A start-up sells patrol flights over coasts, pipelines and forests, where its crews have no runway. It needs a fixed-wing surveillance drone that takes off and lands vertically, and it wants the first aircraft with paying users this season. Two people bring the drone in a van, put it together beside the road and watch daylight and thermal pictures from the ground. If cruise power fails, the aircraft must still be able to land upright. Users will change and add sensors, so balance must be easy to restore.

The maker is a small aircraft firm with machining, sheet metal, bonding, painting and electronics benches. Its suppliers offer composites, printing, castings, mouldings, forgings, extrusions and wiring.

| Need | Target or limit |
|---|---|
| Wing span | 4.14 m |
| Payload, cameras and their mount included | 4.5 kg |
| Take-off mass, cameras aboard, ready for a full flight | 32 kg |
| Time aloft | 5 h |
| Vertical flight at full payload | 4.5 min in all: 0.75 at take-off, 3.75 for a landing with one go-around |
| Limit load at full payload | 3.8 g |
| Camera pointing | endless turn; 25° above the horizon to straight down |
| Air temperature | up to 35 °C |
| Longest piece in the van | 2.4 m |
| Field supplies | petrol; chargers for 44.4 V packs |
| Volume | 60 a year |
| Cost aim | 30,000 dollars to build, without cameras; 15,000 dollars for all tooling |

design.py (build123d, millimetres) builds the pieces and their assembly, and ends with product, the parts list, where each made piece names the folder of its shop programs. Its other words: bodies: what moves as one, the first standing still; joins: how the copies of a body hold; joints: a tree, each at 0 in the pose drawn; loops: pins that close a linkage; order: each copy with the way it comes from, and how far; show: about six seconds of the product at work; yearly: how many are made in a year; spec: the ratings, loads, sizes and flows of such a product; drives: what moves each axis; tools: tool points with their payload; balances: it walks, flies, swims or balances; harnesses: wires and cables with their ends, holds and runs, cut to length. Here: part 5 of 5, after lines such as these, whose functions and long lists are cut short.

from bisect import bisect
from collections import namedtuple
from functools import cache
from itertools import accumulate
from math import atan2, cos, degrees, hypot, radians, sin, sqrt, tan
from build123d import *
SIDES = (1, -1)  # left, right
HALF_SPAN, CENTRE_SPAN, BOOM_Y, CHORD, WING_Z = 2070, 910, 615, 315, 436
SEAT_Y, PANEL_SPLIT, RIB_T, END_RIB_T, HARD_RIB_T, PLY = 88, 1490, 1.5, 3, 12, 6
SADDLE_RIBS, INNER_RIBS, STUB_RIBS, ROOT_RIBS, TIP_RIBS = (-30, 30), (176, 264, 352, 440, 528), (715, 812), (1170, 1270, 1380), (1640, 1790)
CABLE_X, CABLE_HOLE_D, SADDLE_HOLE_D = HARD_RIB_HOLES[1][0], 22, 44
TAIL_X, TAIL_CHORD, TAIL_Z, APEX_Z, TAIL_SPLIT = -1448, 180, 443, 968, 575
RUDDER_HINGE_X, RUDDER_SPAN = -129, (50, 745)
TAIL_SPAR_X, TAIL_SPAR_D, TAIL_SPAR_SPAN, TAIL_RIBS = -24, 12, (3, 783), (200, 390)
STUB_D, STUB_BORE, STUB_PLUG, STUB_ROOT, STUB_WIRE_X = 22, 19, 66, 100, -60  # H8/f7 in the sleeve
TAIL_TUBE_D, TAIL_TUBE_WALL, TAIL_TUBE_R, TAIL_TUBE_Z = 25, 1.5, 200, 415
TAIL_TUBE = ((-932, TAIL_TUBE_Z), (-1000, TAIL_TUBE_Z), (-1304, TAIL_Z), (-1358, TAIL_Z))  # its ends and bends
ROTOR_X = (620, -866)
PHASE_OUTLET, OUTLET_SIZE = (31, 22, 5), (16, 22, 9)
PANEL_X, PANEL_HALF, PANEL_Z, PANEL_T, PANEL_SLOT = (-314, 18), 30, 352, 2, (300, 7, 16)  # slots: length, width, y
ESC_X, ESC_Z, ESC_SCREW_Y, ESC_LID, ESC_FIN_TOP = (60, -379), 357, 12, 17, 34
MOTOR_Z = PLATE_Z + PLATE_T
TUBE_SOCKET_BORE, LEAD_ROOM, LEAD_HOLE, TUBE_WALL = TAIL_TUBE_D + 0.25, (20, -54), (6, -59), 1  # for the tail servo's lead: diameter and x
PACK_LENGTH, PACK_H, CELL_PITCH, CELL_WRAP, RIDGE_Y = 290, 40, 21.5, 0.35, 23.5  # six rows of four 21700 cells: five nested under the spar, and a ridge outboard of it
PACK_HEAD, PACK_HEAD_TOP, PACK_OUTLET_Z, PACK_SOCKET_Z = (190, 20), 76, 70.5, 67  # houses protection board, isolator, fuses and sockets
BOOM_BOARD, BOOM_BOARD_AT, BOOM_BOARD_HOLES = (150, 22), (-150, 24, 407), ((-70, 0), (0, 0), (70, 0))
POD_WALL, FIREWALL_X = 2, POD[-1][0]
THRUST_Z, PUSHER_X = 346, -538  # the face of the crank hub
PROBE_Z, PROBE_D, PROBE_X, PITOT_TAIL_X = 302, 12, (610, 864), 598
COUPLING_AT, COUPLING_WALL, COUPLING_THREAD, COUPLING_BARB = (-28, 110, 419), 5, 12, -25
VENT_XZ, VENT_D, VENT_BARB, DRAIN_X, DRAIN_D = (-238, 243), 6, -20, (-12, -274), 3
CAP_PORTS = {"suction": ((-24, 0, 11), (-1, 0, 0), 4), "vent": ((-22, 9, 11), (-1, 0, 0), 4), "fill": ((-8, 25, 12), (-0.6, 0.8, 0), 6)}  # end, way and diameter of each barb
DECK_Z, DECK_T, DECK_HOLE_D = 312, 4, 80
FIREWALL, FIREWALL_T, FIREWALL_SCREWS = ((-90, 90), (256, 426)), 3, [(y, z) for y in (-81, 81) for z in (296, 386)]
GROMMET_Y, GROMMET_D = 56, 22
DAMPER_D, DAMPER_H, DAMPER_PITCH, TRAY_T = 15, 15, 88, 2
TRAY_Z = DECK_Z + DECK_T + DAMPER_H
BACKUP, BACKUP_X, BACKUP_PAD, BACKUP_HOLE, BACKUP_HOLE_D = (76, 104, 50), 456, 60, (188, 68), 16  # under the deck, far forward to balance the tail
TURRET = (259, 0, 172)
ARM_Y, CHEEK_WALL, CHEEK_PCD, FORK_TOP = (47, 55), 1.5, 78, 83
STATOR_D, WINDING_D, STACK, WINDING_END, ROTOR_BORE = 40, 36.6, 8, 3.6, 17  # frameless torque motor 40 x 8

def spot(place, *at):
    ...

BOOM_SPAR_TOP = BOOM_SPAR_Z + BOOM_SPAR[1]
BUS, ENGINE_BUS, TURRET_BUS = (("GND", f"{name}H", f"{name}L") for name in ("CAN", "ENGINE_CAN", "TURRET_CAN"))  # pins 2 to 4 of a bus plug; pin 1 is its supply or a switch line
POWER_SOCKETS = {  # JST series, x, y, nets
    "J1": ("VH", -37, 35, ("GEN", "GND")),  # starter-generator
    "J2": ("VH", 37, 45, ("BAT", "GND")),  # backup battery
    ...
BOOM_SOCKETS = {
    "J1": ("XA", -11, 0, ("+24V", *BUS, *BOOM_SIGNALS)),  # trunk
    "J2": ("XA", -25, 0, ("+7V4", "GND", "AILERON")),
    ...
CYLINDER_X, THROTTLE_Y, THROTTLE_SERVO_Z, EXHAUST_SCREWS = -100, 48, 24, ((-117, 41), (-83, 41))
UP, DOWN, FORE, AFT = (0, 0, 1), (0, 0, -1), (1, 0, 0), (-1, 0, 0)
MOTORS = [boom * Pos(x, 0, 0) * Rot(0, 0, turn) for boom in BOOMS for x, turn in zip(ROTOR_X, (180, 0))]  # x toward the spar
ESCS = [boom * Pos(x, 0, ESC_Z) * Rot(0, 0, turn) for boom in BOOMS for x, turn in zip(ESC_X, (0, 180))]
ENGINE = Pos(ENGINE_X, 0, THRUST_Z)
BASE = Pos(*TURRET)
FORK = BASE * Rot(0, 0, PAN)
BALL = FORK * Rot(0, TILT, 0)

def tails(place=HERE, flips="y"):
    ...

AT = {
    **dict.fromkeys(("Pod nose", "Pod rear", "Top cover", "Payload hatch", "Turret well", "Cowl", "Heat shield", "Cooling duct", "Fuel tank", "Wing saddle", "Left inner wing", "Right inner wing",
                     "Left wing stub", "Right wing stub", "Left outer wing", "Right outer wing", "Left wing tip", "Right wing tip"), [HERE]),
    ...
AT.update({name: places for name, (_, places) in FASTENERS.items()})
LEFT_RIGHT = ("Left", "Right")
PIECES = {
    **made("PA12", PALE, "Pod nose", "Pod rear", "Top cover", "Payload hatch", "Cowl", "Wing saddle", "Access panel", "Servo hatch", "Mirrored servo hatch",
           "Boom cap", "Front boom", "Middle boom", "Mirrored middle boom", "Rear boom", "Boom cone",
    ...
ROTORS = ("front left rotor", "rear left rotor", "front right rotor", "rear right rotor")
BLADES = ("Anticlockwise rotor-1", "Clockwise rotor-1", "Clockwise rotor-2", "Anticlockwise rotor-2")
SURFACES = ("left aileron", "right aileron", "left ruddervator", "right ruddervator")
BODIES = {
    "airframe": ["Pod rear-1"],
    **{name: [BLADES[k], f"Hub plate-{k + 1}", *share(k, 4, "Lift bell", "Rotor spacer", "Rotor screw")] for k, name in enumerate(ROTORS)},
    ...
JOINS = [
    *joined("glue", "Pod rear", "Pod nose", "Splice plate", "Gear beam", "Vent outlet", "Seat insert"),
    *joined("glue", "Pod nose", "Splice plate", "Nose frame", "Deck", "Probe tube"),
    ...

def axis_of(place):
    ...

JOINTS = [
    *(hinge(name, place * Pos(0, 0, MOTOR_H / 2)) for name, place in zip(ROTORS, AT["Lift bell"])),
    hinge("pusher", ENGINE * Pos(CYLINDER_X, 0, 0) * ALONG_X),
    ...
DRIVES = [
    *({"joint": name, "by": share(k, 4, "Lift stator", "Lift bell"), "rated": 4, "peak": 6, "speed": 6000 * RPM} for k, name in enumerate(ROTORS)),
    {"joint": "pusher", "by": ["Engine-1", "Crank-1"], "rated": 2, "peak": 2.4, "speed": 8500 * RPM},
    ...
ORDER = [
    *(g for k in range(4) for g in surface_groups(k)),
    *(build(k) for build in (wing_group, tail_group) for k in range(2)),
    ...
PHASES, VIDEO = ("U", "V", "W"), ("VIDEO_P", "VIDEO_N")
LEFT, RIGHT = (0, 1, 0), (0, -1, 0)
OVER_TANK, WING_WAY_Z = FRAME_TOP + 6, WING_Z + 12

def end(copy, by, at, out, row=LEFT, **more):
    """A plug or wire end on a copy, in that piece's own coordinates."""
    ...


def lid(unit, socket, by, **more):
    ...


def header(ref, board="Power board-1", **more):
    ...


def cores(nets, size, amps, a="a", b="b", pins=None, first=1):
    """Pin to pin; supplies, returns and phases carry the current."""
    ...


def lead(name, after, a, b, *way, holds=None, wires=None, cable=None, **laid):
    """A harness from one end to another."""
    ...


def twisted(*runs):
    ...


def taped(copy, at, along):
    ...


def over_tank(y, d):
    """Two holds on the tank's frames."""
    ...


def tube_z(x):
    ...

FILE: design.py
def boom_leads(k):
    side, name, n = SIDES[k], LEFT_RIGHT[k], k + 1
    board, spar = f"Boom board-{n}", f"Boom spar-{n}"
    same = lambda x, y, z: (x, side * BOOM_Y + y, z)  # alike in both booms
    out = lambda x, y, z: (x, side * (BOOM_Y + y), z)  # y outboard of the boom
    wing = lambda x, y, z: (x, side * y, z)
    tie = lambda at: {"tie": spar, "at": at, "along": FORE}
    hole_y, tail = BOOM_Y - BOOM_BOARD_AT[1], tails(flips="z")[k]
    servo = lambda copy, **more: end(copy, "lead", (-7, -41, 0), RIGHT, FORE, **more)
    signal = lambda copy: end(copy, "lead", (-8, 4, ESC_LID), UP)
    inline = lambda at, way, **more: {"by": "JST SM 3", "at": at, "out": way, **more}
    trunk = [a if a == b else f"{a}>{b}" for a, b in zip(POWER_SOCKETS[("J3", "J4")[k]][3], BOOM_SOCKETS["J1"][3])]
    aileron_wires, tail_wires = (cores(BOOM_SOCKETS[ref][3], "AWG24 PTFE", 1) for ref in ("J2", "J3"))
    signal_wires = cores(BOOM_SOCKETS["J4"][3], "AWG26 PTFE", 0.1)
    # The tail's plug hangs out of its stub, and the feed lies coiled in the tail tube: it pulls 50 mm out of the sleeve
    coil = [same(x, 7.5 * sin(radians(90 * m)), tube_z(x) + 7.5 * cos(radians(90 * m))) for m, x in enumerate(range(-965, -1300, -9))]
    tail_plug = same(TAIL_TUBE[-1][0] + 14, 0, TAIL_Z)
    leads = [
        lead(f"{name} trunk", "@centre wing", header(("J3", "J4")[k]), header("J1", board), 105, wing(90, 24, 400), "fore", 915, wing(-120, 20, OVER_TANK), wing(-160, 9, 427), wing(CABLE_X, 14, 443),
             wing(CABLE_X, SEAT_Y, WING_WAY_Z), wing(CABLE_X, 300, WING_WAY_Z), wing(CABLE_X, 480, WING_WAY_Z), wing(CABLE_X, hole_y - 14, 450), wing(CABLE_X + 2, hole_y, WING_Z),
             holds={"fore": over_tank(side * 28, 4)["fore"]}, cover="twisted", wires=cores(trunk, "AWG24 PTFE", 0.7)),
        lead(f"{name} aileron feed", "@centre wing", header("J2", board), inline(wing(CABLE_X, CENTRE_SPAN, WING_WAY_Z + 1), (0, -side, 0), row=FORE, mates=f"{name} aileron lead.a"),
             440, wing(CABLE_X - 5, hole_y + 1, WING_Z), wing(CABLE_X - 4, BOOM_Y, 450), wing(-198, 665, WING_WAY_Z), wing(CABLE_X, STUB_RIBS[0], WING_WAY_Z), wing(-132, 745, WING_WAY_Z),
             wing(-196, 785, WING_WAY_Z), wing(CABLE_X, 830, WING_WAY_Z), cover="twisted", wires=aileron_wires),
        lead(f"{name} aileron lead", f"@{SURFACES[k]} linkage", inline(wing(CABLE_X, CENTRE_SPAN, WING_WAY_Z + 1), (0, side, 0), row=FORE, mates=f"{name} aileron feed.b"), servo(f"Servo-{n}"),
             200, wing(CABLE_X, 1020, 445), wing(-154, 1072, 444), cover="twisted", wires=aileron_wires),
        lead(f"{name} tail feed", f"Rear motor plate-{n}", header("J3", board, fitted_in_place=True), inline(tail_plug, FORE, row=LEFT, mates=f"{name} tail lead.a"),
             105, out(-205, -23, 428), out(-240, -18, 428), "tie", 630, out(-326, -13, 414), out(-410, -14, 403), out(-445, -13, 394), out(-480, -6, 391), same(-560, -6, 391), same(-660, -10, 391), same(-770, -19, 404), same(-828, -35, 405),
             same(ROTOR_X[1], -41, 405), "motor", 660, same(ROTOR_X[1] + LEAD_HOLE[1] + 2, -24, TAIL_TUBE_Z), same(ROTOR_X[1] + LEAD_HOLE[1], -11, TAIL_TUBE_Z), same(-938, 0, TAIL_TUBE_Z), *coil,
             holds={"tie": tie(out(-275, -11.5, 422)), "motor": taped(f"Rear motor plate-{n}", same(-896, -34.5, 407), (1, -0.37, 0))}, cover="twisted", wires=tail_wires),
        lead(f"{name} tail lead", f"@{SURFACES[2 + k]} linkage", inline(tail_plug, AFT, row=LEFT, mates=f"{name} tail feed.b", fitted_in_place=True), servo(f"Servo-{n + 2}"),
             272, spot(tail, TAIL_SPAR_X, -3, 0), spot(tail, STUB_WIRE_X + 8, 0, 0), spot(tail, STUB_WIRE_X, 13, 0), spot(tail, STUB_WIRE_X, RUDDER_SPAN[0], 0), cover="twisted", wires=tail_wires),
        lead(f"{name} front signal", f"Boom bush-{2 * n}", header("J4", board), signal(f"Speed controller-{2 * n - 1}"), 95, out(-76, -22, 426), "tape", 90, out(30, -14, 400), out(46, -8, 389),
             holds={"tape": taped(spar, out(-10, -11.4, 416), FORE)}, cover="twisted", wires=signal_wires),
        lead(f"{name} rear signal", f"Boom bush-{2 * n}", header("J5", board), signal(f"Speed controller-{2 * n}"), 55, out(-222, -23, 424), "tape", 140, out(-326, -14, 402), out(-362, -9, 389),
             holds={"tape": taped(spar, out(-255, -11.4, 416), FORE)}, cover="twisted", wires=signal_wires),
        lead(f"{name} lift switch lead", f"Boom bush-{2 * n}", end(f"Lift switch-{n}", "solder", (3.75, 0, -16.5), FORE, UP, pitch=2.5), end(f"Lift pack-{n}", "JST PH 2", (0, RIDGE_Y, PACK_SOCKET_Z), UP, FORE),
             60, out(-305, -14, 432), "tape", 180, out(-250, 18, 433), out(-228, 31, 433), out(-202, 0, 433), out(-178, 31, 433), out(-158, 25, 433),
             holds={"tape": taped(spar, out(-272, 0, BOOM_SPAR_TOP + 1.2), FORE)}, cover="twisted", wires=cores(("ARM", "GND"), "AWG26 PTFE", 0.01)),
    ]
    for m, way in enumerate(SIDES):
        rotor, unit, stator, motor = ROTORS[2 * k + m].capitalize(), f"Speed controller-{2 * k + m + 1}", f"Lift stator-{2 * k + m + 1}", MOTORS[2 * k + m]
        pack_end = sum(PANEL_X) / 2 + way * PACK_LENGTH / 2
        floor = ([same(176, 0, 374), same(240, 0, 377), same(320, 0, 383), same(375, -5, 387), same(402, -11, 390.5), same(425, -15.5, 397), same(455, -16.5, 405), same(490, -17.5, 407)],
                 [same(-500, 2, 375), same(-660, 3, 385), same(-700, 6, 386), same(-725, 12, 390), same(-745, 17, 399)])[m]
        beside = ([same(490, -11, 434), same(468, 11, 434), same(440, 14, 412), same(405, 14, 396), same(320, 13, 392), same(250, 0, 391), same(176, -17, 386)],
                  [same(-735, 13, 420), same(-690, 13, 410), same(-660, 14, 396), same(-500, 15, 388)])[m]
        leads += [lead(f"{rotor} lift power", f"Boom bush-{2 * n}", end(f"Lift pack-{n}", "bullet", (way * side * PACK_HEAD[0] / 2, RIDGE_Y, PACK_OUTLET_Z), (way * side, 0, 0), pitch=10, mm2=10, amps=150), end(unit, "lead", (-15, 0, 11), AFT),
                       (130, 148)[m], out(pack_end, RIDGE_Y, 425), out(pack_end + way * 20, 20, 402), out(pack_end + way * 27, 9, 378), wires=cores(("+44V", "GND"), "AWG8 silicone", 46)),
                  lead(f"{rotor} phases", f"Tail sleeve-{n}", end(unit, "lead", (55, 0, 11), FORE), end(stator, "bullet", PHASE_OUTLET, FORE, pitch=7, mm2=10, amps=150),  # 6 mm gold bullets
                       (480, 405)[m], *floor, spot(motor, 90, 19, MOTOR_Z + PHASE_OUTLET[2]), dressed=True, wires=cores(PHASES, "AWG8 silicone", 61)),
                  lead(f"{rotor} parking sensor", stator, end(stator, "lead", (PHASE_OUTLET[0] - 4, PHASE_OUTLET[1] + OUTLET_SIZE[1] / 2, PHASE_OUTLET[2]), (1, 1, 0), UP), end(unit, "JST GH 3", (-8, -10, ESC_LID), UP),
                       (585, 490)[m], spot(motor, 48, 37, 412), spot(motor, 80, 24, 421), spot(motor, 110, 13, 423), *beside, spot(ESCS[2 * k + m], 50, -21, 27), spot(ESCS[2 * k + m], 2, -20, 32),
                       cover="twisted", dressed=True, wires=cores(("+5V", "GND", "HALL"), "AWG28 PTFE", 0.02))]
    return leads


def pod_leads():
    engine = lambda *at: spot(ENGINE, *at)
    grommet = lambda side, y, z: (FIREWALL_X - FIREWALL_T / 2, side * GROMMET_Y + y, THRUST_Z + z)
    on_plate = lambda y: taped("Turret plate-1", (TURRET[0], y, TRAY_Z + TRAY_T + 1.5), FORE)
    fuel, air = ("FKM fuel hose", 5), ("silicone hose", 3.5)
    barb = lambda port: end("Tank cap-1", "fitting", *CAP_PORTS[port][:2], UP)
    nets = lambda ref: POWER_SOCKETS[ref][3]
    return [
        lead("Generator phases", "@engine", end("Engine-1", "lead", (-22, -38, 0), RIGHT, UP), lid("Generator regulator", "phases", "JST VH 3"),
             155, engine(-10, -55, 0), grommet(-1, 0, 0), (-250, -52, 344), (-236, -28, 340), wires=cores(PHASES, "AWG20 PTFE", 3)),
        lead("Engine loom", "@engine", lid("Engine controller", "loom", "JST PA 7"), end("Engine-1", "JST PA 7", (CYLINDER_X + 32, 40, 0), FORE, UP),
             205, (-240, 24, 392), (-258, 52, 356), grommet(1, -3, 4), engine(-22, 48, 2), cover="braid", wires=cores(("RUN", "GND", "INJECTOR", "COIL", "CRANK", "HEAD_TEMP", "AIR_TEMP"), "AWG24 PTFE", 1)),
        lead("Throttle lead", "@engine", lid("Engine controller", "throttle", "JST PA 3"), end("Throttle servo-1", "lead", (8, -36, 0), FORE, UP),
             240, (-246, 22, 374), (-258, 56, 351), grommet(1, 3, 4), engine(-20, 58, 20), engine(-66, 50, 58), wires=cores(("+7V4", "GND", "DATA"), "AWG24 PTFE", 0.3)),
        lead("Pump lead", "@engine", lid("Engine controller", "pump", "JST PA 2"), lid("Fuel pump", "power", "JST PA 2"), 120, (-228, -20, 360), (-226, -20, 312), wires=cores(("RUN", "GND"), "AWG22 PTFE", 0.5)),
        lead("Starter link", "@engine", lid("Engine controller", "link", "JST GH 3"), lid("Generator regulator", "link", "JST GH 3"), 60, (-238, -2, 361), cover="twisted", wires=cores(ENGINE_BUS, "AWG26 PTFE", 0.1)),
        lead("Pressure hose", "@engine", lid("Fuel pump", "out", "fitting"), end("Engine-1", "fitting", (CYLINDER_X + 15, 55, 0), FORE),
             245, (-220, 32, 316), (-250, 55, 341), grommet(1, 0, -4), engine(-40, 56, -2), cable=fuel),
        lead("Suction hose", "Firewall screw-1", barb("suction"), lid("Fuel pump", "in", "fitting"),
             160, "aft", 185, (-196, 0, 395), (-205, -2, 330), (-226, -2, 299), holds={"aft": over_tank(0, 5)["aft"]}, cable=fuel),
        lead("Fill hose", "Tank frame-1", barb("fill"), end("Fuel coupling-1", "fitting", (0, 0, COUPLING_BARB), DOWN), 76, cable=(fuel[0], 8)),
        lead("Vent hose", "Tank frame-1", barb("vent"), end("Vent outlet-1", "fitting", (0, 0, VENT_BARB), DOWN),
             175, (-70, 12, 428), "aft", 220, (-205, 70, 402), (-234, 84, 345), (-238, 70, 292), holds={"aft": over_tank(56, 5)["aft"]}, cable=fuel),
        lead("Generator feed", "Firewall screw-1", header("J1"), lid("Generator regulator", "out", "JST VH 2"), 100, (92, 38, 398), "fore", 220, "aft", 150, (-200, 36, 400), (-222, 20, 346),
             holds=over_tank(42, 3.6), cover="twisted", wires=cores(nets("J1"), "AWG16 PTFE", 4)),
        lead("Engine feed", "Firewall screw-1", header("J5"), lid("Engine controller", "feed", "JST PA 4"), 108, (95, -34, 398), "fore", 220, "aft", 110, (-215, -28, 404),
             holds=over_tank(-40, 3), cover="twisted", wires=cores(nets("J5"), "AWG22 PTFE", 1.7)),
        lead("Stop switch lead", "Board screw-1", header("J6"), end("Stop switch-1", "solder", (0, 3.75, -16.5), LEFT, FORE, pitch=2, after="Switch nut-1"),
             110, (92, -58, 398), "fore", 140, (28, -84, 412), (12, -103, 375), holds={"fore": over_tank(-68, 2.8)["fore"]}, cover="twisted", wires=cores(nets("J6"), "AWG22 PTFE", 1.7)),
        lead("Master switch lead", "Board screw-1", header("J11"), end("Master switch-1", "solder", (0, -3.75, -16.5), RIGHT, FORE, pitch=2.5, after="Switch nut-2"),
             110, (92, 58, 398), "fore", 140, (28, 84, 412), (12, 103, 375), holds={"fore": over_tank(68, 2)["fore"]}, cover="twisted", wires=cores(nets("J11"), "AWG24 PTFE", 0.01)),
        lead("Backup lead", "Board screw-1", header("J2"), end("Backup battery-1", "XT30", (-BACKUP[0] / 2, 0, BACKUP[2] - 13), AFT),
             162, (176, 55, 361), (*BACKUP_HOLE, 340), (*BACKUP_HOLE, DECK_Z), (208, 68, 297), "deck", 158, (325, 60, 302), (370, 8, 296),
             holds={"deck": taped("Deck-1", (275, BACKUP_HOLE[1], DECK_Z - 3), FORE)}, wires=cores(nets("J2"), "AWG16 silicone", 4)),
        lead("Gauge lead", "Board screw-1", header("J12"), end("Backup battery-1", "JST GH 4", (-BACKUP[0] / 2, 0, BACKUP[2] - 4), AFT, keyed="housing colour"),
             175, (180, 46, 352), (BACKUP_HOLE[0] + 2, BACKUP_HOLE[1] - 6, 335), (BACKUP_HOLE[0] + 2, BACKUP_HOLE[1] - 5, DECK_Z), (208, 60, 301), "deck", 165, (325, 54, 308), (380, 8, 305),
             holds={"deck": taped("Deck-1", (275, BACKUP_HOLE[1] - 10, DECK_Z - 1.5), FORE)}, cover="twisted", wires=cores(nets("J12"), "AWG26 PTFE", 0.01)),
        lead("Autopilot lead", "Tray screw-1", header("J8"), lid("Autopilot", "bus", "JST GH 4"), 115, (186, 14, 354), "plate", 140, (356, 24, 372),
             holds={"plate": on_plate(30)}, cover="twisted", wires=cores(nets("J8"), "AWG26 PTFE", 0.7)),
        lead("Servo signal lead", "Tray screw-1", header("J10"), lid("Autopilot", "servos", "JST GH 8"), 120, (186, 26, 360), "plate", 160, (362, 34, 380),
             holds={"plate": on_plate(36)}, cover="twisted", wires=cores(nets("J10"), "AWG28 PTFE", 0.2)),
        lead("Radio lead", "Tray screw-1", header("J9"), lid("Data radio", "bus", "JST PA 4"), 115, (186, -30, 357), "plate", 140, (356, -25, 370),
             holds={"plate": on_plate(-34)}, cover="twisted", wires=cores(nets("J9"), "AWG24 PTFE", 0.9)),
        lead("Command link", "Avionics screw-1", lid("Autopilot", "link", "JST GH 3"), lid("Data radio", "link", "JST GH 3", keyed="label"), 55, (403, -1, 376), cover="twisted", wires=cores(("GND", "TX>RX", "RX>TX"), "AWG28 PTFE", 0.01)),
        lead("Receiver lead", "Avionics screw-1", lid("Autopilot", "gnss", "JST GH 4"), lid("Satellite receiver", "bus", "JST GH 4"), 80, (422, 8, 374), (450, 2, 372), wires=cores(("+5V", *BUS), "AWG28 PTFE", 0.1)),
        lead("Aerial lead", "@centre wing", lid("Data radio", "aerial", "SMA", fitted_in_place=True), end("Aerial-1", "lead", (0, 0, -6), DOWN),
             395, (400, -36, 392), (200, -50, 400), "fore", 680, (-100, -24, OVER_TANK + 2), (-146, -8, 429),
             (-158, -20, 447), (-161, -SEAT_Y, 453), (-142, -335, 451), (-134, -404, 463), holds={"fore": over_tank(-50, 2)["fore"]}, cable=("coax RG178", 1.8)),
        *(lead(f"{port.capitalize()} hose", "Tray screw-1", end("Pitot head-1", "fitting", (0, y, PITOT_TAIL_X - PROBE_X[1]), DOWN), lid("Autopilot", port, "fitting"),
               225, (566, 2 * y, 314), (532, 10 + 2 * y, 356), (490, 20 + 2 * y, 380), (450, 27 + 2 * y, 380), cable=air) for port, y in (("pitot", 2.5), ("static", -2.5))),
    ]


def turret_leads():
    base, fork, ball = (lambda *at, place=place: spot(place, *at) for place in (BASE, FORK, BALL))
    feed, fine, arm_y, way_z = POWER_SOCKETS["J7"][3][:4], "AWG30 silicone", ARM_Y[1] - 1.5, FORK_TOP - 3
    rear = lambda copy, pins, at: end(copy, f"JST SH {pins}", at, AFT, after="Camera screw-6")
    down_arm = lambda x, side: [fork(x, side * 42, way_z), fork(x, side * arm_y, way_z - 10), fork(x, side * arm_y, 44), fork(x, side * 59, 31)]
    return [
        {"name": "Turret feed", "after": "Housing screw-1",
         "ends": {"a": header("J7"), "drive": end("Ring drive-1", "JST SH 4", (-14, 0, 3), UP), "ring": end("Slip ring-1", "lead", (0, 0, 4), UP), "radio": lid("Data radio", "video", "JST GH 2")},
         "holds": {"y": {"at": base(-34, 0, 182), "along": FORE}},
         "runs": twisted(["a", 77, base(-80, -9, 180), "y"], ["y", 55, base(-15, 0, 165), "drive"], ["y", 60, base(-6, 0, 176), "ring"], ["ring", 185, base(20, -4, 184), (380, -12, 378), "radio"]),
         "wires": [*cores(feed, "AWG28 PTFE", 0.3, b="drive"), *cores(feed, "AWG28 PTFE", 0.6, b="ring"), *cores(VIDEO, "AWG28 PTFE", 0.1, "radio", "ring", (5, 6))]},
        lead("Pan phases", "Ring drive-1", end("Torque stator-1", "lead", (17, 0, STACK + WINDING_END), UP), end("Ring drive-1", "solder", (10, 10, 3), UP, (-1, 1, 0), pitch=1.5),
             28, base(17, 0, 137), base(13.5, 5, 142.5), wires=cores(PHASES, fine, 1)),
        lead("Tilt phases", "Ring drive-2", end("Torque stator-2", "lead", (0, -STATOR_D / 2, 6.5), RIGHT, FORE), end("Ring drive-2", "solder", (-9, -10, 3.8), RIGHT, FORE, pitch=1.5),
             245, *down_arm(2, 1)[::-1], fork(2.5, 0, way_z - 1), *down_arm(2, -1), wires=cores(PHASES, fine, 1)),
        {"name": "Fork loom", "after": "@cameras",
         "ends": {"a": end("Slip ring rotor-1", "lead", (0, 0, -20), DOWN), "drive": end("Ring drive-2", "solder", (9, -10, 3.8), RIGHT, FORE, pitch=1.5),
                  "b": end("Thermal camera-1", "JST SH 6", (18, -20, -21), RIGHT, UP, fitted_in_place=True),
                  "zoom": rear("Thermal camera-1", 4, (-18, -9, -12)), "day": rear("Day camera-1", 4, (-24, -12, 20)),
                  "laser": rear("Thermal camera-1", 3, (-18, 9, -12)), "range": rear("Rangefinder-1", 3, (-6, 27, 26))},
         "holds": {"y": {"by": "glue", "on": "Turret fork-1", "at": fork(-2, -51.5, 42), "along": UP}},
         "runs": twisted(["a", 135, fork(-1, 0, 90), fork(-1.5, -10, way_z), *down_arm(-1.5, -1)[:2], "y"], ["y", 37, fork(-7, -60, 28), "drive"],
                         ["y", 135, fork(-1, -61, 27), fork(0, -66, 16), fork(0, -67.5, 5), fork(0, -59, 0), fork(0, -40, 0), ball(-4, -28, -6), ball(-3, -31, -20), ball(10, -34, -22), "b"],
                         ["zoom", 55, ball(-34, -10, -8), ball(-39, -11, 8), "day"], ["laser", 75, ball(-34, 11, -6), ball(-36, 17, 14), "range"]),
         "wires": [*cores(feed, fine, 0.3, b="drive"), *cores((*feed, *VIDEO), fine, 0.4),
                   *cores(("+5V", "GND", "ZOOM_P", "ZOOM_N"), fine, 0.6, "zoom", "day"), *cores(("+5V", "GND", "DATA"), fine, 0.2, "laser", "range")]},
    ]


HARNESSES = [*pod_leads(), *boom_leads(0), *boom_leads(1), *turret_leads()]


def barb_mouth(port):
    at, way, _ = CAP_PORTS[port]
    return spot(AT["Tank cap"][0], *(Vector(at) - Vector(way)))


def spin(turns):
    return {name: 360 * turns * (1 if "Anti" in blades else -1) for name, blades in zip(ROTORS, BLADES)}


def steer(roll, pitch):
    return dict(zip(SURFACES, (roll, roll, -pitch, pitch)))


TAKE_OFF_GRAMS, FUEL_GRAMS = 32000, 4300

product = {
    "name": "VTOL fixed-wing surveillance drone",
    "yearly": 60,
    "pieces": PIECES,
    "bodies": BODIES,
    "joins": JOINS,
    "joints": JOINTS,
    "loops": [{"between": [f"{name} rod", name], **axis_of(AT["Link eye"][2 * k + 1])} for k, name in enumerate(SURFACES)],
    "drives": DRIVES,
    "tools": [{"on": "Deck-1", "at": [TURRET[0], 0, DECK_Z], "payload_kg": 4.5}],  # the turret is part of this load
    "balances": True,
    "harnesses": HARNESSES,
    "order": ORDER,
    "show": [
        {"move": {**spin(4), "tilt": 70}, "seconds": 2, "steady": True},
        {"move": {**spin(6), "throttle": 80, "pusher": 1080, **steer(0, 22)}, "seconds": 1.2, "steady": True},
        {"move": {"pusher": 2520, "throttle": 45, **steer(18, -15), "pan": 150, "tilt": 20}, "seconds": 1.5, "steady": True},
        {"move": {"pusher": 3600, **steer(-18, 8), "pan": 290, "tilt": -20}, "seconds": 1.2, "steady": True},
        {"move": {"pusher": 4320, **steer(0, 0), "pan": 360, "tilt": 0}, "seconds": 0.8, "steady": True},
    ],
    "spec": {"size": [None, 2 * HALF_SPAN, None], "grams": TAKE_OFF_GRAMS - FUEL_GRAMS, "volts": 44.4,
             "flows": [{"of": "petrol", "bar": 0.1, "in": barb_mouth("fill"), "out": barb_mouth(port), "bore": 2} for port in ("suction", "vent")]},
}
